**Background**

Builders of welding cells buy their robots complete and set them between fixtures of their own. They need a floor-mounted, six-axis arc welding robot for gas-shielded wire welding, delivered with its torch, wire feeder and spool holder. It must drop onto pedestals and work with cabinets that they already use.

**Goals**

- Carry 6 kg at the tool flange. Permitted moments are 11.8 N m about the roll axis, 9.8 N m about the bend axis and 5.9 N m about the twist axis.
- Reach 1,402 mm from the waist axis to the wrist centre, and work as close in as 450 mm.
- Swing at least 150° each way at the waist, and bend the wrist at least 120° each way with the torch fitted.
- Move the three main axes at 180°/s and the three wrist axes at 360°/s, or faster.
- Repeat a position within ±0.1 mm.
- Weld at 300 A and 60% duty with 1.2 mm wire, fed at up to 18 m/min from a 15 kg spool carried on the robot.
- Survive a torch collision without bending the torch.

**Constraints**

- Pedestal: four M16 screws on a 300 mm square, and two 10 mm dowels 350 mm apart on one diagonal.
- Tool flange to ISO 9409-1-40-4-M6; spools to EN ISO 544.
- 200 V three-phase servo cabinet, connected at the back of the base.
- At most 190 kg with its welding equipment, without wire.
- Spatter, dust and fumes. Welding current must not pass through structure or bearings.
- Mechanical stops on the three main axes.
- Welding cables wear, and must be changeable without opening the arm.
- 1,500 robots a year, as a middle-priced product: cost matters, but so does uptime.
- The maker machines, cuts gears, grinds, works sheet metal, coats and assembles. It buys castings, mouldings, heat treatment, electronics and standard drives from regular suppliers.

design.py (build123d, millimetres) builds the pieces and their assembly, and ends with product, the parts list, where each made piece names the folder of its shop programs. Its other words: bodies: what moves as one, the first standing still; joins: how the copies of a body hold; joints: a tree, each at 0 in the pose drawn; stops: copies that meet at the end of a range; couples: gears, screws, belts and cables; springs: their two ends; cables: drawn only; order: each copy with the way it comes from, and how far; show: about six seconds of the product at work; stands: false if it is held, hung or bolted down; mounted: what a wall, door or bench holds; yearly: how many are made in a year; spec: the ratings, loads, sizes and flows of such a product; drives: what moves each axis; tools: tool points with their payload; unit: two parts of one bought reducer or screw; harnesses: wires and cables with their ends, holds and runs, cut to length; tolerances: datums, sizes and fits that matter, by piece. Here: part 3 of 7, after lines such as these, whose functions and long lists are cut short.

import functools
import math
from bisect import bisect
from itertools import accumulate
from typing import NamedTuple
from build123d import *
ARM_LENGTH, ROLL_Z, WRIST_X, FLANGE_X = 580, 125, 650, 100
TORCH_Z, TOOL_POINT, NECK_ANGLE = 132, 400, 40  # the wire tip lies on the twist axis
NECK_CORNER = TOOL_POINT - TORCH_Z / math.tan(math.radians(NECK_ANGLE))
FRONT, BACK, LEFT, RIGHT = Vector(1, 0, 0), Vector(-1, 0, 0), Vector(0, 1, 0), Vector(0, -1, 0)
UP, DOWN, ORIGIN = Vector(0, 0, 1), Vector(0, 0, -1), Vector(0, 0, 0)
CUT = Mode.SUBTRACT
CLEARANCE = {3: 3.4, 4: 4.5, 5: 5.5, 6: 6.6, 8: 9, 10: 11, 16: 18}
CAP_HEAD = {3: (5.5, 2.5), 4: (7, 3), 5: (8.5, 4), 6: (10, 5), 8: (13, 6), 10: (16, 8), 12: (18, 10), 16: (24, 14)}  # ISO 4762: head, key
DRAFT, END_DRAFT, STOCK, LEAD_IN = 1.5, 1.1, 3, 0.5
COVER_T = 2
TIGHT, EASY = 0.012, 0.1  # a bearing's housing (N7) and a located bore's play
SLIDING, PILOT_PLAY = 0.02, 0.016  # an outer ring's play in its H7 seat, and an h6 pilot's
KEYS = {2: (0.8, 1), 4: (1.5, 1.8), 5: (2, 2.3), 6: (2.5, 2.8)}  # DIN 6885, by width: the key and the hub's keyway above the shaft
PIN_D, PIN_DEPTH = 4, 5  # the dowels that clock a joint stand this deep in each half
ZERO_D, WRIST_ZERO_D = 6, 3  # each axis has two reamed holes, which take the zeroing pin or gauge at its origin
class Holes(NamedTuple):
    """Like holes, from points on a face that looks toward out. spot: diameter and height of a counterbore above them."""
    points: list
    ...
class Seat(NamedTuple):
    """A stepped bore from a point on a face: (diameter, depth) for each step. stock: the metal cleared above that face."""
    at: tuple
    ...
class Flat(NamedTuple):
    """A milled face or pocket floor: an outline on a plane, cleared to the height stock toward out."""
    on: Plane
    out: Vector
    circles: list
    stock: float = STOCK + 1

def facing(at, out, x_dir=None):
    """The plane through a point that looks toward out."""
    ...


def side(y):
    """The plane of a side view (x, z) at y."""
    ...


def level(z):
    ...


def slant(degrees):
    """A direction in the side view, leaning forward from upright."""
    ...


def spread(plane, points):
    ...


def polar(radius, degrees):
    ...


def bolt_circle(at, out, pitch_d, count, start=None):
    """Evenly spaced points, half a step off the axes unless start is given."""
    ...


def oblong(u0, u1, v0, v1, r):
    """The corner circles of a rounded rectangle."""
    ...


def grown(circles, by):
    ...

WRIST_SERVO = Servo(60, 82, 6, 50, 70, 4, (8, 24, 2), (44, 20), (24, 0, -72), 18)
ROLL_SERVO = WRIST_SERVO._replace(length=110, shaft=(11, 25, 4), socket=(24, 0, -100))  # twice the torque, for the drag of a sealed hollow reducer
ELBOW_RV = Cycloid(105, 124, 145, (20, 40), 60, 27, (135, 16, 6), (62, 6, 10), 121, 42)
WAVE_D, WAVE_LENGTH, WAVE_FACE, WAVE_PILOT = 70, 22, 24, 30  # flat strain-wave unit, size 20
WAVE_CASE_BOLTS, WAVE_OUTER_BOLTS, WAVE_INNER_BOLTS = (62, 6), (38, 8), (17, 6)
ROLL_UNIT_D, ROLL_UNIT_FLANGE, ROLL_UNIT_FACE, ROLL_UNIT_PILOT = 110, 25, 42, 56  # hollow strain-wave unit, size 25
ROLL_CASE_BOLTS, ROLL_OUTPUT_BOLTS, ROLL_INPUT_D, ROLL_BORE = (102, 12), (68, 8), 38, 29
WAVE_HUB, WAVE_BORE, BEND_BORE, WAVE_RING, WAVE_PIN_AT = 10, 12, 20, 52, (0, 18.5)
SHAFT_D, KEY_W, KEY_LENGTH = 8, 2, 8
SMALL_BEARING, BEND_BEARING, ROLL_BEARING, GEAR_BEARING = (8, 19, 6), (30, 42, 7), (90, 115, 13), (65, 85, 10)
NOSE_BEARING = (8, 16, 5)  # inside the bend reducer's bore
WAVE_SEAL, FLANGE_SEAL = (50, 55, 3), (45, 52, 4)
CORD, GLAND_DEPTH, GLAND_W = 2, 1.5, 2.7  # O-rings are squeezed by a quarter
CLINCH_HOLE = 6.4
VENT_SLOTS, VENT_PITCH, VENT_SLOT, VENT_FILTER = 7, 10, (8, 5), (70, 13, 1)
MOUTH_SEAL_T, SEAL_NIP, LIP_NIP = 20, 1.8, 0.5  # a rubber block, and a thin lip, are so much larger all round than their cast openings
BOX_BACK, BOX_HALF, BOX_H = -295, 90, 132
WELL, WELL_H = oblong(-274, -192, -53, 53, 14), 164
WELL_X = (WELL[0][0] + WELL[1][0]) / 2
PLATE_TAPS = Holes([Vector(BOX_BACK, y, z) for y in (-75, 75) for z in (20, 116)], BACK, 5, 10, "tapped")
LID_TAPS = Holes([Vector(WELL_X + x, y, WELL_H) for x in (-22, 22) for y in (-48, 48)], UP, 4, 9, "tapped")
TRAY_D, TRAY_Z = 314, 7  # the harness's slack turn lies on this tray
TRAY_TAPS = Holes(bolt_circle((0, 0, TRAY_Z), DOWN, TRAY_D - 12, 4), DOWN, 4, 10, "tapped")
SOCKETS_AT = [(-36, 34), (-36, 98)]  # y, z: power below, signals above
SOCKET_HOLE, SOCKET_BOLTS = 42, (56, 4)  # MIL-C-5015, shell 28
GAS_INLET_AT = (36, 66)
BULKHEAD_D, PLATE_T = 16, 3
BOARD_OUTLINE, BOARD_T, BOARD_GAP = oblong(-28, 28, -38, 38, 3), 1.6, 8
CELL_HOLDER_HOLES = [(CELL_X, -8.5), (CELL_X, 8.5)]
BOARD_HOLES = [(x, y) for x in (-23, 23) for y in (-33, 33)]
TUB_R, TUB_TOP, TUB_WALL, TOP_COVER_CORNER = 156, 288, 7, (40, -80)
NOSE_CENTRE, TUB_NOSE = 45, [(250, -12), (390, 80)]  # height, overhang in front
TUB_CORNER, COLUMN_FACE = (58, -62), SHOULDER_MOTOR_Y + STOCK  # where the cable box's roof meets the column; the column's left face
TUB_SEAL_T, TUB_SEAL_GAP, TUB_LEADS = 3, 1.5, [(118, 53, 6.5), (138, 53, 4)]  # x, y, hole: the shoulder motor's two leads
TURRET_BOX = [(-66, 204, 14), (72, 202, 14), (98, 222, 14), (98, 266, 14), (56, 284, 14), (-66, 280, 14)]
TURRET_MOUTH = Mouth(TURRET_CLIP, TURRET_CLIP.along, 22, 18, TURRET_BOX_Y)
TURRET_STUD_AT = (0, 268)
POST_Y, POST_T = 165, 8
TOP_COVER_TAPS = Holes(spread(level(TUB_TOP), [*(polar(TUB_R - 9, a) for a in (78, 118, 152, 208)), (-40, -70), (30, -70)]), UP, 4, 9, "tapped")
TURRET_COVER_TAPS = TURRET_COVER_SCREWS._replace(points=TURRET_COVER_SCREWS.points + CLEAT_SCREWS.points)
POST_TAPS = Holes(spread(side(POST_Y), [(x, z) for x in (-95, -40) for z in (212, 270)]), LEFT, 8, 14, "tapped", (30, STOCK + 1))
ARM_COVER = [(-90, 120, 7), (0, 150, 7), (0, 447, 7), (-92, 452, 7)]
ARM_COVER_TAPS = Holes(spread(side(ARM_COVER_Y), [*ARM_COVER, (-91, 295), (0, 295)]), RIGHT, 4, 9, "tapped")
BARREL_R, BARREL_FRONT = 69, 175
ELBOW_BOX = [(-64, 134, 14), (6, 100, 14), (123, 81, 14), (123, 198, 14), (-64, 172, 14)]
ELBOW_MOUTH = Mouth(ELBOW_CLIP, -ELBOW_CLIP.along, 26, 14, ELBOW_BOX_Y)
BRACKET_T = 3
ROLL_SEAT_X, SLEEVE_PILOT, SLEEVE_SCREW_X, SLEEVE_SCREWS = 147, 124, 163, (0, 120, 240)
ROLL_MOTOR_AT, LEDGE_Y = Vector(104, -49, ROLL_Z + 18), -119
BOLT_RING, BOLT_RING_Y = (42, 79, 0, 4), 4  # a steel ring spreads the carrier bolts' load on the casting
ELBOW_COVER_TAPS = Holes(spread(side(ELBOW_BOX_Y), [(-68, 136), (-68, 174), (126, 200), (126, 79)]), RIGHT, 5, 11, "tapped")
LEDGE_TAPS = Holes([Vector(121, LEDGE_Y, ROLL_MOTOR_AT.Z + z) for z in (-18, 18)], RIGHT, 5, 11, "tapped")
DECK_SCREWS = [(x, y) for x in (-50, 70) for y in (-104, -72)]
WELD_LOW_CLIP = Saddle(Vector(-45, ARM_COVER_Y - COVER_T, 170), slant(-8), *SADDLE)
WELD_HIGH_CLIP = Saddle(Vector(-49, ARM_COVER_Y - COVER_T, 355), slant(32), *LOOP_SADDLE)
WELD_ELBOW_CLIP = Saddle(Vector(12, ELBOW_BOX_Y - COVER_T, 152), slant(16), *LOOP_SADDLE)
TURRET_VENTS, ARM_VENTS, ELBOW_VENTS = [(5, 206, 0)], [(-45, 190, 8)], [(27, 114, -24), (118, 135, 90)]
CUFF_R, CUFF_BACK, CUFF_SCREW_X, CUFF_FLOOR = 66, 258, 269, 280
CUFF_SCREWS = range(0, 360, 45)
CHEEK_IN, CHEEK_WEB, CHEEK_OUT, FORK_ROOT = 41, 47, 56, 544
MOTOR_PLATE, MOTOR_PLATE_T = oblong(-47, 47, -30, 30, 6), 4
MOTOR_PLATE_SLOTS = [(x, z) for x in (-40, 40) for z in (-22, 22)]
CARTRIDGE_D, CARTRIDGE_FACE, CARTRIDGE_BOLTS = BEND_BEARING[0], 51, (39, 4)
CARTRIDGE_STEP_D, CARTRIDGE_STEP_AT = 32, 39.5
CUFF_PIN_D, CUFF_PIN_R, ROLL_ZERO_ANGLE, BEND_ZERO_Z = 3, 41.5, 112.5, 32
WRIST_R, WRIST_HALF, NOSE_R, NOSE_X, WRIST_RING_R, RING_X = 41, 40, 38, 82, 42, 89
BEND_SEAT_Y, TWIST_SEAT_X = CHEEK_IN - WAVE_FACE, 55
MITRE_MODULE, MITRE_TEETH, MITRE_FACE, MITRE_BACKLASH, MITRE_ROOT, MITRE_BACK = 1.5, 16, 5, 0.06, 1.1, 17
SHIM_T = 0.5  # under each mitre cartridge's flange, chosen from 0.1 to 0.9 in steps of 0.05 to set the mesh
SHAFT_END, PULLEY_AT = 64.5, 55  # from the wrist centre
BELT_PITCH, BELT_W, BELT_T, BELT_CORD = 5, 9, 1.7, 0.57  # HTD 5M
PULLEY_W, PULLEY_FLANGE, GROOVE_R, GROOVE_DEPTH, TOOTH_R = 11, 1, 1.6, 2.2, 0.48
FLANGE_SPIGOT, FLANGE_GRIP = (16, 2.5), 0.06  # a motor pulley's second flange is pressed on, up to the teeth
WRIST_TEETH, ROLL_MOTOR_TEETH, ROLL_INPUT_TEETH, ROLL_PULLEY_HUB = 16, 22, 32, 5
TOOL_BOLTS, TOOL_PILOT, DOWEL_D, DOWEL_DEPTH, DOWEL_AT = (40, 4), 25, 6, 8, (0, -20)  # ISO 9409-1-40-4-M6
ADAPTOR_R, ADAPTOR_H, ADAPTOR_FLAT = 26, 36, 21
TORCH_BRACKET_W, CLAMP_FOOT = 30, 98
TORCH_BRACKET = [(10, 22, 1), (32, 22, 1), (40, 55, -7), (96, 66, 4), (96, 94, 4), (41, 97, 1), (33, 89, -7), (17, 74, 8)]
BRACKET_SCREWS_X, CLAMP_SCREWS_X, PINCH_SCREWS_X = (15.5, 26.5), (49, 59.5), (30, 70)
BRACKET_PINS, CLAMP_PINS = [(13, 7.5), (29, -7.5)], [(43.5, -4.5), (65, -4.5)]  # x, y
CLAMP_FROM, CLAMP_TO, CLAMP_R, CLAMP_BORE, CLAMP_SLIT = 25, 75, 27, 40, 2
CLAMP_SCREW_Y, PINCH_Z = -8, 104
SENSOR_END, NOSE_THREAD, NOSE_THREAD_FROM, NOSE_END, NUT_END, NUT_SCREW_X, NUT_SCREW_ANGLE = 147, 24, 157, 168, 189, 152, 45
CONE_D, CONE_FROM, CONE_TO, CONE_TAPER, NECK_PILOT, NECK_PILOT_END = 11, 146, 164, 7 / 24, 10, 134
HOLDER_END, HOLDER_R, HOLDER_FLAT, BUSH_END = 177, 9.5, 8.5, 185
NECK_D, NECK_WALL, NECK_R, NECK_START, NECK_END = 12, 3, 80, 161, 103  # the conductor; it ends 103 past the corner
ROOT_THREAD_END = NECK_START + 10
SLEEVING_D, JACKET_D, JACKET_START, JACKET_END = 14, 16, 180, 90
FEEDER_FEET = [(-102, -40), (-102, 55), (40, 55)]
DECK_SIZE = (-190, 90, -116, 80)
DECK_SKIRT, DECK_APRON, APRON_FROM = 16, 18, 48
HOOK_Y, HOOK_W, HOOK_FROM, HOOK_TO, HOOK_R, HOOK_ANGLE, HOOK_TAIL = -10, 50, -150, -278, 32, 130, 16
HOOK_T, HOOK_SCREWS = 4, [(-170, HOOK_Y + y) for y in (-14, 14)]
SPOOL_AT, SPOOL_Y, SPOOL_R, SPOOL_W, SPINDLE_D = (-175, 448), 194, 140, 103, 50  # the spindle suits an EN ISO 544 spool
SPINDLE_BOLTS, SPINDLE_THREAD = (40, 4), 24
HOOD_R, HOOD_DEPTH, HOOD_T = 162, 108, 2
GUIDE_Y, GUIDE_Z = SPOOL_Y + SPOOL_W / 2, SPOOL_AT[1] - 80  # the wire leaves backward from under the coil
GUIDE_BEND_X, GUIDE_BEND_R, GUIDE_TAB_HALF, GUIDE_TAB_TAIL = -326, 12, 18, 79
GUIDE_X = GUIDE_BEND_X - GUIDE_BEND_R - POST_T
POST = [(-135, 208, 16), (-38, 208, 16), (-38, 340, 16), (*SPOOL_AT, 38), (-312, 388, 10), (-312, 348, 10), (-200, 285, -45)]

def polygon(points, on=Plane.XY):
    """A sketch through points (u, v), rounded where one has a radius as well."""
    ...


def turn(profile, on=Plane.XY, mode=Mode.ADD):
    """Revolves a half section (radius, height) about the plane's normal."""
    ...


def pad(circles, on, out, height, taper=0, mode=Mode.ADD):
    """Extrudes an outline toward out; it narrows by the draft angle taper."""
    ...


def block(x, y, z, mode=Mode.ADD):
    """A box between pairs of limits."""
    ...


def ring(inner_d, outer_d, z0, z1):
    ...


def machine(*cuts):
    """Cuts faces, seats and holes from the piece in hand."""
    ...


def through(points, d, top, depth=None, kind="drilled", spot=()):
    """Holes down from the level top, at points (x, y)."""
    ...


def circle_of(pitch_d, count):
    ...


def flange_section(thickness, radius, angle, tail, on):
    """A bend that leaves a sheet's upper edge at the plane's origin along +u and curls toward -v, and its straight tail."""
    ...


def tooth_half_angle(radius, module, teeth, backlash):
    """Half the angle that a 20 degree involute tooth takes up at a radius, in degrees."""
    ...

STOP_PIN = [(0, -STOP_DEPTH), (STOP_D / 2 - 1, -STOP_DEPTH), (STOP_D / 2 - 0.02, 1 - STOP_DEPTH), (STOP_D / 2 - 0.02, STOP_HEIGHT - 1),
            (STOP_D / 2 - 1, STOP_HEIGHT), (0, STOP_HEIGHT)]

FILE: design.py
def make_stop_pin():
    with BuildPart() as pin:
        turn(STOP_PIN)
    return pin.part


ROLL_BEARING_X, ROLL_FACE_X = CUFF_BACK - 2 - ROLL_BEARING[2], ROLL_SEAT_X + ROLL_UNIT_FACE
SLEEVE_PLAY = 0.08  # at the pilot, and as much round the bearing: its outer ring sets in compound on the shaft's own centre
ROLL_SLEEVE = [(56, 151), (SLEEVE_PILOT / 2 - 1, 151), *(((SLEEVE_PILOT - SLEEVE_PLAY) / 2, x) for x in (152, BARREL_FRONT)), (CUFF_R + 1, BARREL_FRONT),
               (CUFF_R + 1, 200), (CUFF_R - 1, CUFF_BACK - 2), (CUFF_R - 2, CUFF_BACK - 1), (ROLL_BEARING[1] / 2 + LEAD_IN, CUFF_BACK - 1),
               *(((ROLL_BEARING[1] + SLEEVE_PLAY) / 2, x) for x in (CUFF_BACK - 2, ROLL_BEARING_X - 0.5)), (54, ROLL_BEARING_X - 0.5), (54, 186), (56, 182)]
ROLL_SLEEVE_CUTS = [Holes([Vector(*polar(SLEEVE_PILOT / 2, a - 90), SLEEVE_SCREW_X)], Vector(*polar(1, a - 90)), 5, 6.5, "tapped through") for a in SLEEVE_SCREWS]
ROLL_SLEEVE_CUTS += [Holes([Vector(*polar(CUFF_R, ROLL_ZERO_ANGLE - 90), 234)], Vector(*polar(1, ROLL_ZERO_ANGLE - 90)), WRIST_ZERO_D, 6, "reamed")]


def make_roll_sleeve():
    with BuildPart() as sleeve:
        turn(ROLL_SLEEVE)
        machine(*ROLL_SLEEVE_CUTS)
    return sleeve.part


GUARD_D, GUARD_BOLTS = 28, (41, 2)
ROLL_SHAFT = [(GUARD_D / 2, ROLL_FACE_X - 2.5), (ROLL_UNIT_PILOT / 2 - LEAD_IN, ROLL_FACE_X - 2.5), ((ROLL_UNIT_PILOT - PILOT_PLAY) / 2, ROLL_FACE_X - 2),
              ((ROLL_UNIT_PILOT - PILOT_PLAY) / 2, ROLL_FACE_X), (43, ROLL_FACE_X), (43, ROLL_BEARING_X - 9), (47.5, ROLL_BEARING_X - 4),
              (47.5, ROLL_BEARING_X), ((ROLL_BEARING[0] + TIGHT) / 2, ROLL_BEARING_X),
              ((ROLL_BEARING[0] + TIGHT) / 2, CUFF_BACK - 2), (ROLL_BEARING[0] / 2 - 0.02, CUFF_BACK - 1), (ROLL_BEARING[0] / 2 - 0.02, CUFF_FLOOR - 1),
              (ROLL_BEARING[0] / 2 - 1, CUFF_FLOOR), (38.5, CUFF_FLOOR), (38.5, ROLL_FACE_X + 8), (GUARD_D / 2 + 1.2, ROLL_FACE_X + 8),
              (GUARD_D / 2, ROLL_FACE_X + 6.8)]
ROLL_SHAFT_CUTS = [Holes(bolt_circle((0, 0, ROLL_FACE_X), DOWN, *ROLL_OUTPUT_BOLTS), DOWN, CLEARANCE[4], 8),
                   Holes(bolt_circle((0, 0, ROLL_SHAFT[0][1]), DOWN, *GUARD_BOLTS), DOWN, 3, 10.5, "tapped through")]
ROLL_SHAFT_JIG_HOLES = [Holes([Vector(*polar(ROLL_BEARING[0] / 2, a), CUFF_SCREW_X)], Vector(*polar(1, a)), 6, 7, "tapped through") for a in CUFF_SCREWS]
ROLL_SHAFT_JIG_HOLES += [through([(0, CUFF_PIN_R)], CUFF_PIN_D, CUFF_FLOOR, PIN_DEPTH, "reamed")]


def make_roll_shaft():
    with BuildPart() as shaft:
        turn(ROLL_SHAFT, Plane.XY.rotated((0, 0, 10)))
        machine(*ROLL_SHAFT_CUTS, *ROLL_SHAFT_JIG_HOLES)
    return shaft.part


# It keeps the wrist wires off the roll reducer's fast input shaft
GUARD_COLLAR, GUARD_THROAT = ROLL_FACE_X + 8, (10.7, 114)
WIRE_GUARD = [(12, 112), (12.6, 112), (13, 113), (GUARD_D / 2 - 0.15, GUARD_COLLAR, 1.2),
              (26, GUARD_COLLAR), (26, GUARD_COLLAR + 3), (13.5, GUARD_COLLAR + 3), (12.2, GUARD_COLLAR), GUARD_THROAT]
GUARD_HOLES = through(circle_of(*GUARD_BOLTS), CLEARANCE[3], GUARD_COLLAR + 3, 3)


def make_wire_guard():
    with BuildPart() as guard:
        turn(WIRE_GUARD)
        machine(GUARD_HOLES)
    return guard.part


def pulley_radius(teeth):
    return teeth * BELT_PITCH / math.tau - BELT_CORD


def pulley_blank(teeth, bore, hub, spigot):
    r, b, neck, top = pulley_radius(teeth), bore / 2, FLANGE_SPIGOT[0] / 2, PULLEY_W + FLANGE_SPIGOT[1] * spigot
    return [(b + 0.3, -hub), *[(b + 4, -hub), (b + 4, 0)] * bool(hub), (r + 2, 0), (r + 2, PULLEY_FLANGE - 0.3), (r + 0.5, PULLEY_FLANGE), (r, PULLEY_FLANGE),
            (r, PULLEY_W), *[(neck, PULLEY_W), (neck, top - 0.3), (neck - 0.3, top)] * spigot, (b + 0.3, top), (b, top - 0.3), (b, 0.3 - hub)]


def pulley_teeth(teeth):
    """The circles of the HTD 5M form, from the groove on +x: a round root, flanks that flare by half the pitch angle, and rounded tips."""
    r, half = pulley_radius(teeth), 180 / teeth
    root = r - GROOVE_DEPTH + GROOVE_R
    land = math.degrees(math.asin((root * math.sin(math.radians(half)) - GROOVE_R - TOOTH_R) / (r - TOOTH_R)))
    return [(*polar(radius, 2 * k * half + angle), arc) for k in range(teeth)
            for radius, angle, arc in ((r - TOOTH_R, land - half, TOOTH_R), (root, 0, -GROOVE_R), (r - TOOTH_R, half - land, TOOTH_R))]


def pulley_screw(teeth, bore):
    r = pulley_radius(teeth)
    return Holes([Vector(r, 0, PULLEY_W / 2)], FRONT, 3, r - bore / 2 + 0.5, "tapped through")


def pulley(teeth, bore, hub=0, key=KEY_W, spigot=False):
    """A keyed HTD pulley with a set screw on its key, one flange, and perhaps a spigot for a second; the two of a belt face each other"""
    with BuildPart() as grooves:
        turn(ring(0, 2 * pulley_radius(teeth) + 2, PULLEY_FLANGE, PULLEY_W))
        pad(pulley_teeth(teeth), Plane.XY, UP, PULLEY_W, mode=CUT)
    with BuildPart() as wheel:
        turn(pulley_blank(teeth, bore, hub, spigot), Plane.XY.rotated((0, 0, 180)))
        add(grooves.part, mode=CUT)
        block((0, bore / 2 + KEYS[key][1]), (-key / 2, key / 2), (-hub, PULLEY_W + FLANGE_SPIGOT[1]), CUT)
        machine(pulley_screw(teeth, bore))
    return wheel.part


def make_wrist_pulley():
    return pulley(WRIST_TEETH, SHAFT_D)


def make_wrist_motor_pulley():
    return pulley(WRIST_TEETH, SHAFT_D, spigot=True)


RING_BORE_R, RING_R = (FLANGE_SPIGOT[0] - FLANGE_GRIP) / 2, pulley_radius(WRIST_TEETH) + 2
PULLEY_RING = [(RING_BORE_R + 0.3, 0), (RING_R - 1.5, 0), (RING_R, 0.3), (RING_R, FLANGE_SPIGOT[1]), (RING_BORE_R, FLANGE_SPIGOT[1]), (RING_BORE_R, 0.3)]


def make_pulley_flange():
    """With it the motor's pulley guides its long belt on both edges"""
    with BuildPart() as flange:
        turn(PULLEY_RING)
    return flange.part


def make_roll_motor_pulley():
    return pulley(ROLL_MOTOR_TEETH, ROLL_SERVO.shaft[0], key=ROLL_SERVO.shaft[2])


def make_roll_input_pulley():
    return pulley(ROLL_INPUT_TEETH, ROLL_INPUT_D, ROLL_PULLEY_HUB)


SEAT_R, CARTRIDGE_FLANGE_R = (SMALL_BEARING[1] + SLIDING) / 2, 23
BEND_BEARING_Y = BEND_SEAT_Y + WAVE_HUB + 2  # the cartridge pilots in the hollow reducer's bore, and carries the shaft next to the wave generator

BEND_RING_Y = BEND_SEAT_Y + WAVE_LENGTH + GLAND_DEPTH  # its shoulder presses an O-ring into the reducer's recess


def cartridge_section(inner_end, bearing, nose, underside):
    """A flanged bush with a bearing seat in each end; bearing: the one at its inner end."""
    inner, outer, seat, bore = inner_end + bearing[2], CARTRIDGE_FACE - SMALL_BEARING[2], (bearing[1] + SLIDING) / 2, bearing[1] / 2 - 1.5
    return [(seat + 0.3, inner_end), *nose, (nose[-1][0], underside), (CARTRIDGE_FLANGE_R, underside), (CARTRIDGE_FLANGE_R, CARTRIDGE_FACE),
            (SEAT_R + 0.3, CARTRIDGE_FACE), (SEAT_R, CARTRIDGE_FACE - 0.3), (SEAT_R, outer), (bore, outer), (bore, inner), (seat, inner), (seat, inner_end + 0.3)]


MITRE_FLANGE_T = CARTRIDGE_FACE - CHEEK_WEB - SHIM_T
MITRE_CARTRIDGE = cartridge_section(MITRE_BACK, SMALL_BEARING, [
    (CARTRIDGE_D / 2 - 1, MITRE_BACK), (CARTRIDGE_D / 2, MITRE_BACK + 2),
    *((d / 2, CARTRIDGE_STEP_AT) for d in (CARTRIDGE_D, CARTRIDGE_STEP_D - PILOT_PLAY))], CHEEK_WEB + SHIM_T)
MITRE_CARTRIDGE_HOLES = through(circle_of(*CARTRIDGE_BOLTS), CLEARANCE[3], CARTRIDGE_FACE, MITRE_FLANGE_T)
JACKING_TAPS = through(circle_of(CARTRIDGE_BOLTS[0], 2), 3, CARTRIDGE_FACE, MITRE_FLANGE_T, "tapped through")  # they lift it out whole, to change the shim
MITRE_CARTRIDGE_CUTS = [MITRE_CARTRIDGE_HOLES, JACKING_TAPS]
BEND_CARTRIDGE = cartridge_section(BEND_BEARING_Y, NOSE_BEARING, [
    (BEND_BORE / 2 - LEAD_IN, BEND_BEARING_Y), *(((BEND_BORE - PILOT_PLAY) / 2, y) for y in (BEND_BEARING_Y + 1.5, BEND_RING_Y)),
    (CARTRIDGE_D / 2 - 0.3, BEND_RING_Y), ((CARTRIDGE_D - PILOT_PLAY) / 2, BEND_RING_Y + 0.6)], CHEEK_WEB)
BEND_CARTRIDGE_CUTS = [through(circle_of(*WAVE_OUTER_BOLTS), CLEARANCE[4], CARTRIDGE_FACE, CARTRIDGE_FACE - CHEEK_WEB)]


def make_mitre_shim():
    with BuildPart() as shim:
        turn(ring(CARTRIDGE_STEP_D + 0.6, 2 * CARTRIDGE_FLANGE_R, 0, SHIM_T))
        machine(through(MITRE_CARTRIDGE_HOLES.points, CLEARANCE[3], SHIM_T))
    return shim.part


def make_mitre_cartridge():
    with BuildPart() as cartridge:
        turn(MITRE_CARTRIDGE)
        machine(*MITRE_CARTRIDGE_CUTS)
    return cartridge.part


def make_bend_cartridge():
    with BuildPart() as cartridge:
        turn(BEND_CARTRIDGE)
        machine(*BEND_CARTRIDGE_CUTS)
    return cartridge.part


SHAFT_R, JOURNAL_R, COLLAR_R = SHAFT_D / 2 - 0.005, SHAFT_D / 2 + 0.002, 5.5  # g6 for the hubs, k5 for the bearings
NOSE_COLLAR_R = 5  # against the smaller bearing's inner ring
SHAFT_TIP = [(JOURNAL_R, CARTRIDGE_FACE), (SHAFT_R, CARTRIDGE_FACE + 1), (SHAFT_R, SHAFT_END - LEAD_IN), (SHAFT_R - LEAD_IN, SHAFT_END), (0, SHAFT_END)]
BEND_SHAFT_END = BEND_SEAT_Y + 0.5  # both shafts end inside the wave generator, so that the end screw clamps it
BEND_SHAFT = [(0, BEND_SHAFT_END), (SHAFT_R - LEAD_IN, BEND_SHAFT_END), (SHAFT_R, BEND_SHAFT_END + LEAD_IN), (SHAFT_R, BEND_SEAT_Y + WAVE_HUB),
              (NOSE_COLLAR_R, BEND_SEAT_Y + WAVE_HUB), (NOSE_COLLAR_R, BEND_BEARING_Y), (JOURNAL_R, BEND_BEARING_Y), *SHAFT_TIP]
SHAFT_SPACER = ring(SHAFT_D + 0.1, 2 * COLLAR_R, CARTRIDGE_FACE, PULLEY_AT)
# Between the inner rings: no clamping force passes the balls
MITRE_SPACER = ring(SHAFT_D + 0.1, 2 * COLLAR_R, MITRE_BACK + SMALL_BEARING[2], CARTRIDGE_FACE - SMALL_BEARING[2])
BEND_SPACER = ring(SHAFT_D + 0.1, 2 * NOSE_COLLAR_R + 0.2, BEND_BEARING_Y + NOSE_BEARING[2], CARTRIDGE_FACE - SMALL_BEARING[2])
END_WASHER_T = 2
END_WASHER = ring(CLEARANCE[3], 2 * COLLAR_R, 0, END_WASHER_T)
OUTER_KEY_AT, INNER_KEY_AT = SHAFT_END - 5, BEND_SHAFT_END + 5


def keyseat(z):
    ends = [(0, z + hand * (KEY_LENGTH - KEY_W) / 2, KEY_W / 2) for hand in (-1, 1)]
    return Flat(Plane.YZ.offset(SHAFT_D / 2 + KEYS[KEY_W][0] - KEY_W), FRONT, ends, KEY_W)


MITRE_GEAR_CUTS = [keyseat(OUTER_KEY_AT), through([(0, 0)], 3, SHAFT_END, 7, "tapped")]
BEND_SHAFT_CUTS = [keyseat(INNER_KEY_AT), keyseat(OUTER_KEY_AT), Holes([Vector(0, 0, BEND_SHAFT_END)], DOWN, 3, 7, "tapped")]


def make_bend_shaft():
    with BuildPart() as shaft:
        turn(BEND_SHAFT, facing(ORIGIN, UP, BACK))
        machine(*BEND_SHAFT_CUTS)
    return shaft.part


def make_shaft_spacer():
    with BuildPart() as spacer:
        turn(SHAFT_SPACER)
    return spacer.part


def make_mitre_spacer():
    with BuildPart() as spacer:
        turn(MITRE_SPACER)
    return spacer.part


def make_bend_spacer():
    with BuildPart() as spacer:
        turn(BEND_SPACER)
    return spacer.part


def make_end_washer():
    with BuildPart() as washer:
        turn(END_WASHER)
    return washer.part


MITRE_R = MITRE_MODULE * MITRE_TEETH / 2
MITRE_CONE = MITRE_R * math.sqrt(2)
MITRE_TOE, MITRE_GAP = 1 - MITRE_FACE / MITRE_CONE, (0.6, 1.1)  # as shares of the way from apex to heel


def on_heel(height, across=0):
    """A point on the back cone, at a height above the pitch cone; the apex is the origin."""
    return Vector(MITRE_R + height / math.sqrt(2), across, MITRE_R - height / math.sqrt(2))


def mitre_flank(hand, share=1):
    """Root, pitch point and tip of one flank of a tooth gap, at a share of the way from apex to heel. The root is of even width."""
    teeth = MITRE_TEETH * math.sqrt(2)
    radii = [MITRE_CONE + k * MITRE_MODULE for k in (-1.3, 0, 1.2)]
    points = [polar(r, 180 / teeth - tooth_half_angle(r, MITRE_MODULE, teeth, MITRE_BACKLASH)) for r in radii]
    root, *flank = (on_heel(u - MITRE_CONE, hand * v) * share for u, v in points)
    return [Vector(root.X, hand * MITRE_ROOT / 2, root.Z), *flank]


MITRE_CORNERS = [(p.X, p.Z) for p in (on_heel(0.9 * MITRE_MODULE) * MITRE_TOE, on_heel(0.9 * MITRE_MODULE), on_heel(-3.5))]
MITRE_GEAR = [(0, MITRE_CORNERS[0][1]), *MITRE_CORNERS, (COLLAR_R, MITRE_CORNERS[2][1]), *((r, MITRE_BACK) for r in (COLLAR_R, JOURNAL_R)), *SHAFT_TIP]


def make_mitre_gear():
    """A straight bevel gear cut on its shaft"""
    flanks = [(mitre_flank(1, share), mitre_flank(-1, share)) for share in MITRE_GAP]
    ends = [Wire([Edge.make_three_point_arc(*left), Edge.make_line(left[2], right[2]), Edge.make_three_point_arc(*right[::-1]), Edge.make_line(right[0], left[0])])
            for left, right in flanks]
    gap = Solid.make_loft(ends, ruled=True)
    with BuildPart() as gear:
        turn(MITRE_GEAR, Plane.XY.rotated((0, 0, 180 + 180 / MITRE_TEETH)))
        with PolarLocations(0, MITRE_TEETH):
            add(gap, mode=CUT)
        machine(*MITRE_GEAR_CUTS)
    return gear.part


TWIST_CASE_X, TWIST_FACE_X = TWIST_SEAT_X + WAVE_LENGTH, TWIST_SEAT_X + WAVE_FACE
FLANGE_SEAL_X = TWIST_FACE_X + 0.5 + FLANGE_SEAL[2]  # behind a narrow gap that keeps spatter off it
WRIST_RING = [(FLANGE_SEAL[1] / 2 + LEAD_IN, TWIST_CASE_X), (WAVE_D / 2 - LEAD_IN, TWIST_CASE_X), (WAVE_D / 2 - 0.05, TWIST_CASE_X + LEAD_IN),
              (WAVE_D / 2 - 0.05, NOSE_X + 0.3), (WRIST_RING_R, NOSE_X + 0.3), (WRIST_RING_R, RING_X - 1), (WRIST_RING_R - 1, RING_X), (25.8, RING_X), (25.3, RING_X - LEAD_IN),
              (25.3, FLANGE_SEAL_X), (FLANGE_SEAL[1] / 2, FLANGE_SEAL_X), (FLANGE_SEAL[1] / 2, TWIST_CASE_X + 1)]
WRIST_RING_CUTS = [through(circle_of(*WAVE_CASE_BOLTS), CLEARANCE[3], RING_X, RING_X - TWIST_CASE_X),
                   Holes([Vector(0, WRIST_RING_R, RING_X - 3.6)], LEFT, WRIST_ZERO_D, 4, "reamed")]


def make_wrist_ring():
    with BuildPart() as retainer:
        turn(WRIST_RING)
        machine(*WRIST_RING_CUTS)
    return retainer.part


PILOT_FLOOR = TWIST_FACE_X + 8
FLANGE_SPIGOT_R = WAVE_PILOT / 2 - 0.04  # its play takes up the scatter of the dowel's place
TOOL_FLANGE = [(0, TWIST_FACE_X - 1.8), (WAVE_PILOT / 2 - LEAD_IN, TWIST_FACE_X - 1.8), (FLANGE_SPIGOT_R, TWIST_FACE_X - 1.3), (FLANGE_SPIGOT_R, TWIST_FACE_X),
               (FLANGE_SEAL[0] / 2 - LEAD_IN, TWIST_FACE_X), (FLANGE_SEAL[0] / 2, TWIST_FACE_X + 1), (FLANGE_SEAL[0] / 2, FLANGE_SEAL_X + 0.5), (25, FLANGE_SEAL_X + 0.5),
               (25, FLANGE_X - LEAD_IN), (25 - LEAD_IN, FLANGE_X), (TOOL_PILOT / 2 + LEAD_IN, FLANGE_X), (TOOL_PILOT / 2, FLANGE_X - LEAD_IN),
               (TOOL_PILOT / 2, PILOT_FLOOR), (0, PILOT_FLOOR)]
TOOL_FLANGE_CUTS = [through(circle_of(*WAVE_INNER_BOLTS), CLEARANCE[4], PILOT_FLOOR, 10),
                    through(circle_of(*TOOL_BOLTS), 6, FLANGE_X, 11, "tapped"), through([DOWEL_AT], DOWEL_D, FLANGE_X, DOWEL_DEPTH, "reamed")]
TOOL_FLANGE_DOWEL = Holes([Vector(*WAVE_PIN_AT, TWIST_FACE_X)], DOWN, PIN_D, PIN_DEPTH, "reamed")
TOOL_FLANGE_JIG_HOLES = [Holes([Vector(0, 25, FLANGE_X - 3.5)], LEFT, WRIST_ZERO_D, 4, "reamed")]


def make_tool_flange():
    with BuildPart() as flange:
        turn(TOOL_FLANGE)
        machine(*TOOL_FLANGE_CUTS, TOOL_FLANGE_DOWEL, *TOOL_FLANGE_JIG_HOLES)
    return flange.part


TORCH_ADAPTOR = [(0, -5), (TOOL_PILOT / 2 - LEAD_IN, -5), (TOOL_PILOT / 2 - 0.02, -4.5), (TOOL_PILOT / 2 - 0.02, 0), (ADAPTOR_R, 0),
                 (ADAPTOR_R, ADAPTOR_H - 1), (ADAPTOR_R - 1, ADAPTOR_H), (0, ADAPTOR_H)]
TORCH_ADAPTOR_CUTS = [through(circle_of(*TOOL_BOLTS), CLEARANCE[6], ADAPTOR_H), Holes([Vector(*DOWEL_AT, 0)], DOWN, DOWEL_D + 0.1, 7),
                      Flat(side(ADAPTOR_FLAT), LEFT, oblong(-30, 30, -10, ADAPTOR_H + 10, 11), 6),
                      Holes([Vector(0, ADAPTOR_FLAT, z) for z in BRACKET_SCREWS_X], LEFT, 5, 11, "tapped"),
                      Holes([Vector(y, ADAPTOR_FLAT, x) for x, y in BRACKET_PINS], LEFT, PIN_D, PIN_DEPTH, "reamed")]


def make_torch_adaptor():
    with BuildPart() as adaptor:
        turn(TORCH_ADAPTOR)
        machine(*TORCH_ADAPTOR_CUTS)
    return adaptor.part


TORCH_BRACKET_CUTS = [Holes([Vector(x, 0, 51) for x in BRACKET_SCREWS_X], UP, CLEARANCE[5], 51 - ADAPTOR_FLAT, spot=(9.5, 32)),
                      Holes([Vector(x, CLAMP_SCREW_Y, 72) for x in CLAMP_SCREWS_X], DOWN, CLEARANCE[5], CLAMP_FOOT - 72, spot=(9.5, 11)),
                      Holes(spread(level(ADAPTOR_FLAT), BRACKET_PINS), DOWN, PIN_D, PIN_DEPTH + 1, "reamed"),
                      Holes(spread(level(CLAMP_FOOT), CLAMP_PINS), UP, PIN_D, PIN_DEPTH, "reamed")]


def make_torch_bracket():
    with BuildPart() as bracket:
        pad(TORCH_BRACKET, side(-TORCH_BRACKET_W / 2), LEFT, TORCH_BRACKET_W)
        machine(*TORCH_BRACKET_CUTS)
    return bracket.part


TORCH_CLAMP = [(-14, CLAMP_FOOT + 1, 1), (14, CLAMP_FOOT + 1, 1), (22, 105, -7), (0, TORCH_Z, CLAMP_R), (-22, 105, -7)]
TORCH_CLAMP_CUTS = [Seat((CLAMP_TO, 0, TORCH_Z), FRONT, [(CLAMP_BORE, CLAMP_TO - CLAMP_FROM + 8)], 0),
                    Holes([Vector(x, CLAMP_SCREW_Y, CLAMP_FOOT) for x in CLAMP_SCREWS_X], DOWN, 5, 10, "tapped"),
                    Holes([Vector(x, 11, PINCH_Z) for x in PINCH_SCREWS_X], LEFT, CLEARANCE[4], 11, spot=(7.5, 6)),
                    Holes([Vector(x, -CLAMP_SLIT / 2, PINCH_Z) for x in PINCH_SCREWS_X], LEFT, 4, 14.5, "tapped through"),
                    Holes(spread(level(CLAMP_FOOT), CLAMP_PINS), DOWN, PIN_D, PIN_DEPTH + 1, "reamed")]


def make_torch_clamp():
    with BuildPart() as clamp:
        pad(TORCH_CLAMP, Plane.YZ.offset(CLAMP_FROM), FRONT, CLAMP_TO - CLAMP_FROM)
        machine(*TORCH_CLAMP_CUTS)
        block((CLAMP_FROM, CLAMP_TO), (-CLAMP_SLIT / 2, CLAMP_SLIT / 2), (CLAMP_FOOT, TORCH_Z), CUT)
    return clamp.part


def on_cone(x):
    return (CONE_D + CONE_TAPER * (x - CONE_FROM)) / 2, x


SOCKET_R, NECK_BORE_R = NECK_D / 2 + 0.03, NECK_D / 2 - NECK_WALL
NECK_HOLDER = [(NECK_BORE_R, NECK_PILOT_END), (NECK_PILOT / 2 - 0.7, NECK_PILOT_END), (NECK_PILOT / 2 - 0.03, NECK_PILOT_END + 2), (NECK_PILOT / 2 - 0.03, CONE_FROM),
               on_cone(CONE_FROM), on_cone(CONE_TO + 1), (HOLDER_R, CONE_TO + 1), (HOLDER_R, HOLDER_END), (SOCKET_R + LEAD_IN, HOLDER_END),
               (SOCKET_R, HOLDER_END - LEAD_IN), (SOCKET_R, ROOT_THREAD_END), (NECK_D / 2, ROOT_THREAD_END), (NECK_D / 2, NECK_START), (NECK_BORE_R, NECK_START)]
NECK_HOLDER_CUTS = [Flat(Plane.YZ.offset(HOLDER_FLAT), FRONT, oblong(-12, 12, CONE_TO - 4, HOLDER_END + 5, 3.5), 2)]
NECK_BUSH = [(SLEEVING_D / 2 + 0.05, HOLDER_END), (11, HOLDER_END), (11, BUSH_END), (JACKET_D / 2 + 0.05, BUSH_END),
             (JACKET_D / 2 + 0.05, JACKET_START), (SLEEVING_D / 2 + 0.05, JACKET_START)]  # it keeps the nut and the jacket dead
NECK_NUT = [(12.8, SENSOR_END + 1), (16, SENSOR_END + 1), (16, NUT_END - 2), (14, NUT_END), (JACKET_D / 2 + 0.2, NUT_END), (JACKET_D / 2 + 0.2, BUSH_END),
            (11.25, BUSH_END), (11.25, NOSE_END + 3), (NOSE_THREAD / 2, NOSE_END + 3), (NOSE_THREAD / 2, NOSE_THREAD_FROM), (12.3, NOSE_THREAD_FROM), (12.3, SENSOR_END + 1.5)]
NECK_NUT_LOCK = Holes([Vector(*polar(16, NUT_SCREW_ANGLE), NUT_SCREW_X)], Vector(*polar(1, NUT_SCREW_ANGLE)), 4, 4, "tapped through")
NECK_NUT_FLATS = [Flat(Plane.YZ.offset(15 * way.X), way, oblong(-14, 14, NUT_END - 10, NUT_END + 6, 3.5), 2) for way in (FRONT, BACK)]


def make_neck_holder():
    with BuildPart() as holder:
        turn(NECK_HOLDER, facing(ORIGIN, UP, BACK))
        turn(ring(0, TIP_RELIEF[0], NECK_START, NECK_START + TIP_RELIEF[1]), mode=CUT)
        machine(*NECK_HOLDER_CUTS)
    return holder.part


def make_neck_bush():
    with BuildPart() as bush:
        turn(NECK_BUSH)
    return bush.part


def make_neck_nut():
    with BuildPart() as nut:
        turn(NECK_NUT, facing(ORIGIN, UP, RIGHT))
        machine(NECK_NUT_LOCK, *NECK_NUT_FLATS)
    return nut.part


def bent_tube(d, wall, start, end):
    corner = Vector(NECK_CORNER, 0, TORCH_Z)
    with BuildPart() as tube:
        with BuildLine():
            FilletPolyline((start, 0, TORCH_Z), corner, corner + slant(90 + NECK_ANGLE) * end, radius=NECK_R)
        with BuildSketch(facing((start, 0, TORCH_Z), FRONT)):
            Circle(d / 2)
            Circle(d / 2 - wall, mode=CUT)
        sweep()
    return tube.part


TIP_START, TIP_COLLAR, TIP_THREAD_END, GAS_PORTS, TIP_SEAT, NOZZLE_END, TIP_THREAD, NOZZLE_THREAD = 93, 110, 124, 136, 150, 190, 11, 16
DIFFUSER_FROM, DIFFUSER_SEAT = TIP_THREAD_END + 2, TIP_THREAD_END + 7


# The holder is screwed onto the straight conductor; sleeving, bush, dead jacket and nut are then slid on, and the neck is bent as one.
def make_torch_neck():
    return bent_tube(NECK_D, NECK_WALL, NECK_START, NECK_END)


def make_neck_sleeving():
    return bent_tube(SLEEVING_D - EASY, (SLEEVING_D - NECK_D) / 2 - EASY, HOLDER_END, TIP_START)


def make_neck_jacket():
    return bent_tube(JACKET_D, (JACKET_D - SLEEVING_D) / 2, JACKET_START, JACKET_END)


NECK_COLLAR = [(JACKET_D / 2 + 0.05, JACKET_END - 4), (9.5, JACKET_END - 4), (10, JACKET_END - 3), (10, TIP_START), (SLEEVING_D / 2 + 0.05, TIP_START),
               (SLEEVING_D / 2 + 0.05, JACKET_END), (JACKET_D / 2 + 0.05, JACKET_END)]
# The tip body screws onto the conductor until the tube's end presses on the socket's floor
TIP_BODY = [(NECK_D / 2 + 0.2, TIP_START), (7.5, TIP_START), (7.5, TIP_COLLAR), (TIP_THREAD / 2, TIP_COLLAR), (TIP_THREAD / 2, TIP_THREAD_END - 1.5), (4.5, TIP_THREAD_END),
            (4.5, TIP_SEAT), (2.5, TIP_SEAT), (2.5, NECK_END), (NECK_D / 2, NECK_END), (NECK_D / 2, TIP_START + LEAD_IN)]
TIP_RELIEF = (NECK_D + 0.2, 2.5)  # the thread's run-out: diameter, width
TIP_BODY_CUTS = [through([(0, 0)], 6, TIP_SEAT, 9, "tapped"), Holes([Vector(0, 4.5, GAS_PORTS)], LEFT, 2.5, 9)]  # contact tip, gas ports
GAS_NOZZLE = [(8.3, TIP_COLLAR + 4), (10, TIP_COLLAR + 4), (10, NOZZLE_END - 20), (9, NOZZLE_END), (7, NOZZLE_END), (7, DIFFUSER_SEAT), (7.5, DIFFUSER_SEAT),
              (7.5, TIP_THREAD_END + 4), (NOZZLE_THREAD / 2, TIP_THREAD_END + 4), (NOZZLE_THREAD / 2, TIP_COLLAR + 7), (8.3, TIP_COLLAR + 7)]


def make_neck_collar():
    with BuildPart() as collar:
        turn(NECK_COLLAR)
    return collar.part


def make_tip_body():
    with BuildPart() as body:
        turn(TIP_BODY)
        turn(ring(0, TIP_RELIEF[0], NECK_END - TIP_RELIEF[1], NECK_END), mode=CUT)
        machine(*TIP_BODY_CUTS)
    return body.part


def make_gas_nozzle():
    with BuildPart() as nozzle:
        turn(GAS_NOZZLE)
    return nozzle.part


# The nut sets the spool's drag: it squeezes the felt through a plate that a pin keeps from turning
SPINDLE_FOOT, SPOOL_END, DRAG_T, DRAG_SQUEEZE = POST_Y + POST_T + HOOD_T, SPOOL_Y + SPOOL_W, 5, 1
SPINDLE_END, NUT_Y = SPOOL_END + 2, SPOOL_END + DRAG_T - DRAG_SQUEEZE + COVER_T
SPOOL_SPINDLE = [(0, SPINDLE_FOOT), (31, SPINDLE_FOOT), (31, SPOOL_Y), (SPINDLE_D / 2, SPOOL_Y), (SPINDLE_D / 2, SPINDLE_END - LEAD_IN),
                 (SPINDLE_D / 2 - LEAD_IN, SPINDLE_END), (SPINDLE_THREAD / 2, SPINDLE_END),
                 (SPINDLE_THREAD / 2, NUT_Y + 21), (SPINDLE_THREAD / 2 - 2, NUT_Y + 23), (0, NUT_Y + 23)]
SPINDLE_TAPS = Holes(bolt_circle((0, 0, SPINDLE_FOOT), DOWN, *SPINDLE_BOLTS), DOWN, 8, 17, "tapped")
DRAG_PIN = through([(0, 18.5)], DOWEL_D, SPINDLE_END, DOWEL_DEPTH, "reamed")
SPOOL_SPINDLE_CUTS = [SPINDLE_TAPS, DRAG_PIN]
SPOOL_NUT = [(22.5, NUT_Y), (45, NUT_Y), (45, NUT_Y + 12), (42, NUT_Y + 15), (23, NUT_Y + 15), (23, NUT_Y + 21), (SPINDLE_THREAD / 2, NUT_Y + 21),
             (SPINDLE_THREAD / 2, NUT_Y + 5), (22.5, NUT_Y + 5)]
SPOOL_NUT_CUTS = [Flat(level(NUT_Y + 15.5), DOWN, [(*polar(50, a), 11), (*polar(54, a), 11)], 17) for a in range(30, 360, 60)]  # finger grips
DRAG_WASHER = (SPINDLE_D + 0.5, 76)


def make_spool_spindle():
    with BuildPart() as spindle:
        turn(SPOOL_SPINDLE)
        machine(*SPOOL_SPINDLE_CUTS)
    return spindle.part


def make_spool_nut():
    with BuildPart() as nut:
        turn(SPOOL_NUT)
        machine(*SPOOL_NUT_CUTS)
    return nut.part


def make_drag_washer():
    with BuildPart() as washer:
        turn(ring(*DRAG_WASHER, 0, DRAG_T))
    return washer.part


def make_drag_plate():
    with BuildPart() as plate:
        turn(ring(SPINDLE_THREAD + 0.5, DRAG_WASHER[1], 0, COVER_T))
        machine(through(DRAG_PIN.points, DOWEL_D + 0.5, COVER_T))
    return plate.part


HOOD_INSIDE = [(0, HOOD_T), (HOOD_R - 6 - HOOD_T, HOOD_T, 10), (HOOD_R - HOOD_T, HOOD_DEPTH), (0, HOOD_DEPTH)]
HOOD_SPACER = (10.5, 20)  # steel washers in the hood's holes carry the spindle's screws
WIRE_EXIT = Vector(*polar(1, 180 - math.degrees(math.asin((SPOOL_AT[1] - GUIDE_Z) / HOOD_R))))
SPOOL_HOOD_CUTS = [Holes(circle_of(*SPINDLE_BOLTS), DOWN, HOOD_SPACER[1] + 0.5, HOOD_T),
                   Holes([WIRE_EXIT * HOOD_R + UP * (GUIDE_Y - POST_Y - POST_T)], WIRE_EXIT, 25, 8)]


def make_spool_hood():
    with BuildPart() as hood:
        turn([(0, 0), (HOOD_R - 6, 0, 10 + HOOD_T), (HOOD_R, HOOD_DEPTH), (0, HOOD_DEPTH)])
        turn(HOOD_INSIDE, mode=CUT)
        machine(*SPOOL_HOOD_CUTS)
    return hood.part


# ================================================================ sheet pieces
def in_side_view(holes):
    return [(p.X, p.Z) for p in holes.points]


def clip_bores(*clips):
    return through([(foot.X, foot.Z) for clip in clips for foot in clip.feet], CLINCH_HOLE, COVER_T)


def vent_places(rows):
    return [Pos(x, z) * Rot(0, 0, slope) for x, z, slope in rows]


def vents(rows):
    """Cuts rows of slots in the cover in hand."""
    with BuildSketch() as slots:
        with Locations(*vent_places(rows)):
            with GridLocations(VENT_PITCH, 0, VENT_SLOTS, 1):
                SlotOverall(*VENT_SLOT, rotation=90)
    extrude(slots.sketch, COVER_T, dir=UP, mode=CUT)


SOCKET_TAPS = through([Vector(*at) + p for at in SOCKETS_AT for p in circle_of(*SOCKET_BOLTS)], 3, PLATE_T, kind="tapped through")
SERVO_TAPS = through(circle_of(WRIST_SERVO.bolt_circle, 4), 4, MOTOR_PLATE_T, kind="tapped through")
HOOK_HOLES = Holes(spread(Plane.XY, HOOK_SCREWS), UP, CLEARANCE[5], BRACKET_T)


def make_connector_plate():
    with BuildPart() as plate:
        pad(oblong(-84, 84, 4, BOX_H - 4, 5), Plane.XY, UP, PLATE_T)
        machine(through([(p.Y, p.Z) for p in PLATE_TAPS.points], CLEARANCE[5], PLATE_T), through(SOCKETS_AT, SOCKET_HOLE, PLATE_T),
                through([GAS_INLET_AT], BULKHEAD_D + 0.5, PLATE_T), SOCKET_TAPS)
    return plate.part


def make_base_tray():
    with BuildPart() as tray:
        turn(ring(0, TRAY_D, 0, COVER_T))
        machine(through(TRAY_TAPS.points, CLEARANCE[4], COVER_T))
    return tray.part


def make_battery_lid():
    with BuildPart() as lid:
        pad(WELL, Plane.XY, UP, COVER_T)
        machine(through(LID_TAPS.points, CLEARANCE[4], COVER_T), through([(WELL_X + x, y) for x, y in BOARD_HOLES], CLEARANCE[3], COVER_T))
    return lid.part


def make_battery_board():
    """It keeps the six absolute encoders alive without mains"""
    with BuildPart() as board:
        pad(BOARD_OUTLINE, Plane.XY, UP, BOARD_T)
        machine(through(BOARD_HOLES + CELL_HOLDER_HOLES, 3.2, BOARD_T))
    return board.part


def tub_opening(back, gap):
    """The front of the tub's opening at the cover's height, from x = back, less a gap all round."""
    (low, under), (high, over) = TUB_NOSE
    inner = TUB_R - TUB_WALL - gap
    with BuildSketch() as opening:
        Circle(inner)
        with Locations((NOSE_CENTRE, 0)):
            Circle(inner - NOSE_CENTRE + under + (over - under) * (TUB_TOP - TUB_SEAL_T / 2 - low) / (high - low))
        with Locations((back, TUB_CORNER[1] + gap)):
            Rectangle(2 * TUB_R, 2 * TUB_R, align=Align.MIN, mode=Mode.INTERSECT)
        with Locations((TUB_CORNER[0] - gap, COLUMN_FACE + gap)):
            Rectangle(2 * TUB_R, 2 * TUB_R, align=(Align.MIN, Align.MAX), mode=CUT)
    return opening.sketch


def make_turret_top_cover():
    """It lies on the tub's rim behind, and reaches forward inside the rising nose; a notch passes the shoulder motor's leads."""
    tongue = tub_opening(0, TUB_SEAL_GAP)
    with BuildPart() as cover:
        with BuildSketch() as sketch:
            Circle(TUB_R - 1)
            with Locations(TOP_COVER_CORNER):
                Rectangle(2 * TUB_R, 2 * TUB_R, align=(Align.MAX, Align.MIN), mode=Mode.INTERSECT)
            fillet(sketch.vertices(), 6)
            add(tongue)
            with Locations((TUB_LEADS[0][0] + 30, TUB_LEADS[0][1])):
                SlotCenterToCenter(60, 14, mode=CUT)
            fillet([v for v in sketch.vertices() if v.X > TOP_COVER_CORNER[0] + 1 and abs(v.X - TUB_LEADS[0][0]) > 0.01], 2)
        extrude(amount=COVER_T)
        machine(through(TOP_COVER_TAPS.points, CLEARANCE[4], COVER_T))
    return cover.part


def make_tub_seal():
    """Glued under the cover's front, it closes the gap to the casting. It is slit from its holes to the edge"""
    opening = tub_opening(TOP_COVER_CORNER[0] - 2, -LIP_NIP)
    with BuildPart() as seal:
        extrude(opening, TUB_SEAL_T, dir=UP)
        machine(*(through([lead], lead[2], TUB_SEAL_T) for lead in TUB_LEADS))
    return seal.part


def mouth_seal(mouth):
    """Slit on one side, it is put round the harness and pushed into the notch, where the cover squeezes it"""
    with BuildPart() as seal:
        pad(grown(mouth.notch, SEAL_NIP), Plane.XY, UP, MOUTH_SEAL_T)
        block((mouth.clip.at[1] - mouth.cover_y + SEAL_NIP, 100), (-50, 50), (0, MOUTH_SEAL_T), CUT)
        machine(through([(0, 0)], mouth.clip.d, MOUTH_SEAL_T))
    return seal.part


def make_turret_mouth_seal():
    return mouth_seal(TURRET_MOUTH)


def make_elbow_mouth_seal():
    return mouth_seal(ELBOW_MOUTH)


def make_turret_side_cover():
    with BuildPart() as cover:
        pad(TURRET_BOX, Plane.XY, UP, COVER_T)
        machine(through(in_side_view(TURRET_COVER_TAPS), CLEARANCE[4], COVER_T), through([TURRET_STUD_AT], BULKHEAD_D + 0.5, COVER_T))
        vents(TURRET_VENTS)
    return cover.part


def make_arm_cover():
    with BuildPart() as cover:
        pad(ARM_COVER, Plane.XY, UP, COVER_T)
        machine(through(in_side_view(ARM_COVER_TAPS), CLEARANCE[4], COVER_T), clip_bores(WELD_LOW_CLIP, WELD_HIGH_CLIP))
        vents(ARM_VENTS)
    return cover.part


def make_elbow_cover():
    with BuildPart() as cover:
        pad(ELBOW_BOX, Plane.XY, UP, COVER_T)
        machine(through(in_side_view(ELBOW_COVER_TAPS), CLEARANCE[5], COVER_T), clip_bores(WELD_ELBOW_CLIP))
        vents(ELBOW_VENTS)
    return cover.part

def make_bolt_ring():
    with BuildPart() as washer:
        turn(ring(*BOLT_RING))
        machine(through(circle_of(*ELBOW_RV.carrier_bolts[:2]), CLEARANCE[10], BOLT_RING[3]))
    return washer.part


def make_wrist_motor_plate():
    """Its slots tension the belt"""
    with BuildPart() as plate:
        pad(MOTOR_PLATE, Plane.XY, UP, MOTOR_PLATE_T)
        with BuildSketch():
            Circle(WRIST_SERVO.pilot / 2 + 0.15)
            with Locations(*MOTOR_PLATE_SLOTS):
                SlotCenterToCenter(2, CLEARANCE[4])
        extrude(amount=MOTOR_PLATE_T, mode=CUT)
        machine(SERVO_TAPS)
    return plate.part


ANGLE_T, ANGLE_TAIL, ANGLE_HALF = 4, 17, 30
ANGLE_BEND = ROLL_MOTOR_AT.Y - LEDGE_Y - ANGLE_T
ANGLE_SLOTS = [(p.X - ROLL_MOTOR_AT.X, p.Z - ROLL_MOTOR_AT.Z) for p in LEDGE_TAPS.points]
ANGLE_TAPS = through(SERVO_TAPS.points, 4, ANGLE_T, kind="tapped through")


def make_roll_motor_bracket():
    with BuildPart() as bracket:
        extrude(polygon([(-ANGLE_HALF, -ANGLE_HALF, 4), (ANGLE_BEND, -ANGLE_HALF), (ANGLE_BEND, ANGLE_HALF), (-ANGLE_HALF, ANGLE_HALF, 4)]), ANGLE_T, dir=UP)
        extrude(flange_section(ANGLE_T, ANGLE_T, 90, ANGLE_TAIL, facing((ANGLE_BEND, 0, 0), LEFT)), ANGLE_HALF, both=True)
        with BuildSketch(facing((ANGLE_BEND, 0, 0), FRONT, UP)):
            with Locations(*ANGLE_SLOTS):
                SlotCenterToCenter(5, CLEARANCE[5], rotation=90)
        extrude(amount=3 * ANGLE_T, mode=CUT)
        machine(through([(0, 0)], ROLL_SERVO.pilot + 0.3, ANGLE_T), ANGLE_TAPS)
    return bracket.part


def make_feeder_bracket():
    back, front, right, left = DECK_SIZE
    with BuildPart() as bracket:
        extrude(polygon([(back, right, 40), (front, right, 6), (front, left), (back, left)]), BRACKET_T, dir=DOWN)
        extrude(flange_section(BRACKET_T, BRACKET_T, 90, DECK_SKIRT, facing((back, left, 0), FRONT)), front - back - 6, dir=FRONT)
        extrude(flange_section(BRACKET_T, BRACKET_T, 90, DECK_APRON, facing((front, APRON_FROM, 0), RIGHT)), left - APRON_FROM - 6, dir=LEFT)
        machine(Holes(spread(Plane.XY, DECK_SCREWS + FEEDER_FEET), UP, CLEARANCE[6], BRACKET_T), HOOK_HOLES)
    return bracket.part


def make_spool_post():
    with BuildPart() as post:
        pad(POST, Plane.XY, UP, POST_T)
        block((GUIDE_BEND_X, POST[4][0]), (GUIDE_Z - GUIDE_TAB_HALF, GUIDE_Z + GUIDE_TAB_HALF), (0, POST_T))
        extrude(flange_section(POST_T, GUIDE_BEND_R, 90, GUIDE_TAB_TAIL, facing((GUIDE_BEND_X, GUIDE_Z, POST_T), LEFT, BACK)), GUIDE_TAB_HALF, both=True)
        machine(through(in_side_view(POST_TAPS) + [Vector(*SPOOL_AT) + p for p in circle_of(*SPINDLE_BOLTS)], CLEARANCE[8], POST_T),
                Holes([Vector(GUIDE_X, GUIDE_Z, POST_Y + POST_T - GUIDE_Y)], BACK, BULKHEAD_D + 0.5, POST_T))
    return post.part


def make_cable_hook():
    with BuildPart() as hook:
        block((HOOK_TO, HOOK_FROM), (HOOK_Y - HOOK_W / 2, HOOK_Y + HOOK_W / 2), (0, HOOK_T))
        extrude(flange_section(HOOK_T, HOOK_R, HOOK_ANGLE, HOOK_TAIL, facing((HOOK_TO, HOOK_Y, HOOK_T), LEFT, BACK)), HOOK_W / 2, both=True)
        machine(through(HOOK_SCREWS, CLEARANCE[5], HOOK_T))
    return hook.part


# ================================================================ bought pieces
@functools.cache
def make_cap_screw(d, length):
    head, key = CAP_HEAD[d]
    with BuildPart() as screw:
        turn([(0, -length), (0.4 * d, -length), (d / 2, 0.1 * d - length), (d / 2, 0), (head / 2, 0), (head / 2, 0.9 * d), (0.45 * head, d), (0, d)])
        with BuildSketch(level(d)):
            RegularPolygon(key / 2, 6, major_radius=False)
        extrude(amount=-0.55 * d, mode=CUT)
    return screw.part


def make_set_screw(d, length):
    with BuildPart() as screw:
        turn([(0, -length), (0.38 * d, -length), (d / 2, 0.12 * d - length), (d / 2, 0), (0, 0)])
        with BuildSketch():
            RegularPolygon(d / 4, 6, major_radius=False)
        extrude(amount=-0.4 * length, mode=CUT)
    return screw.part
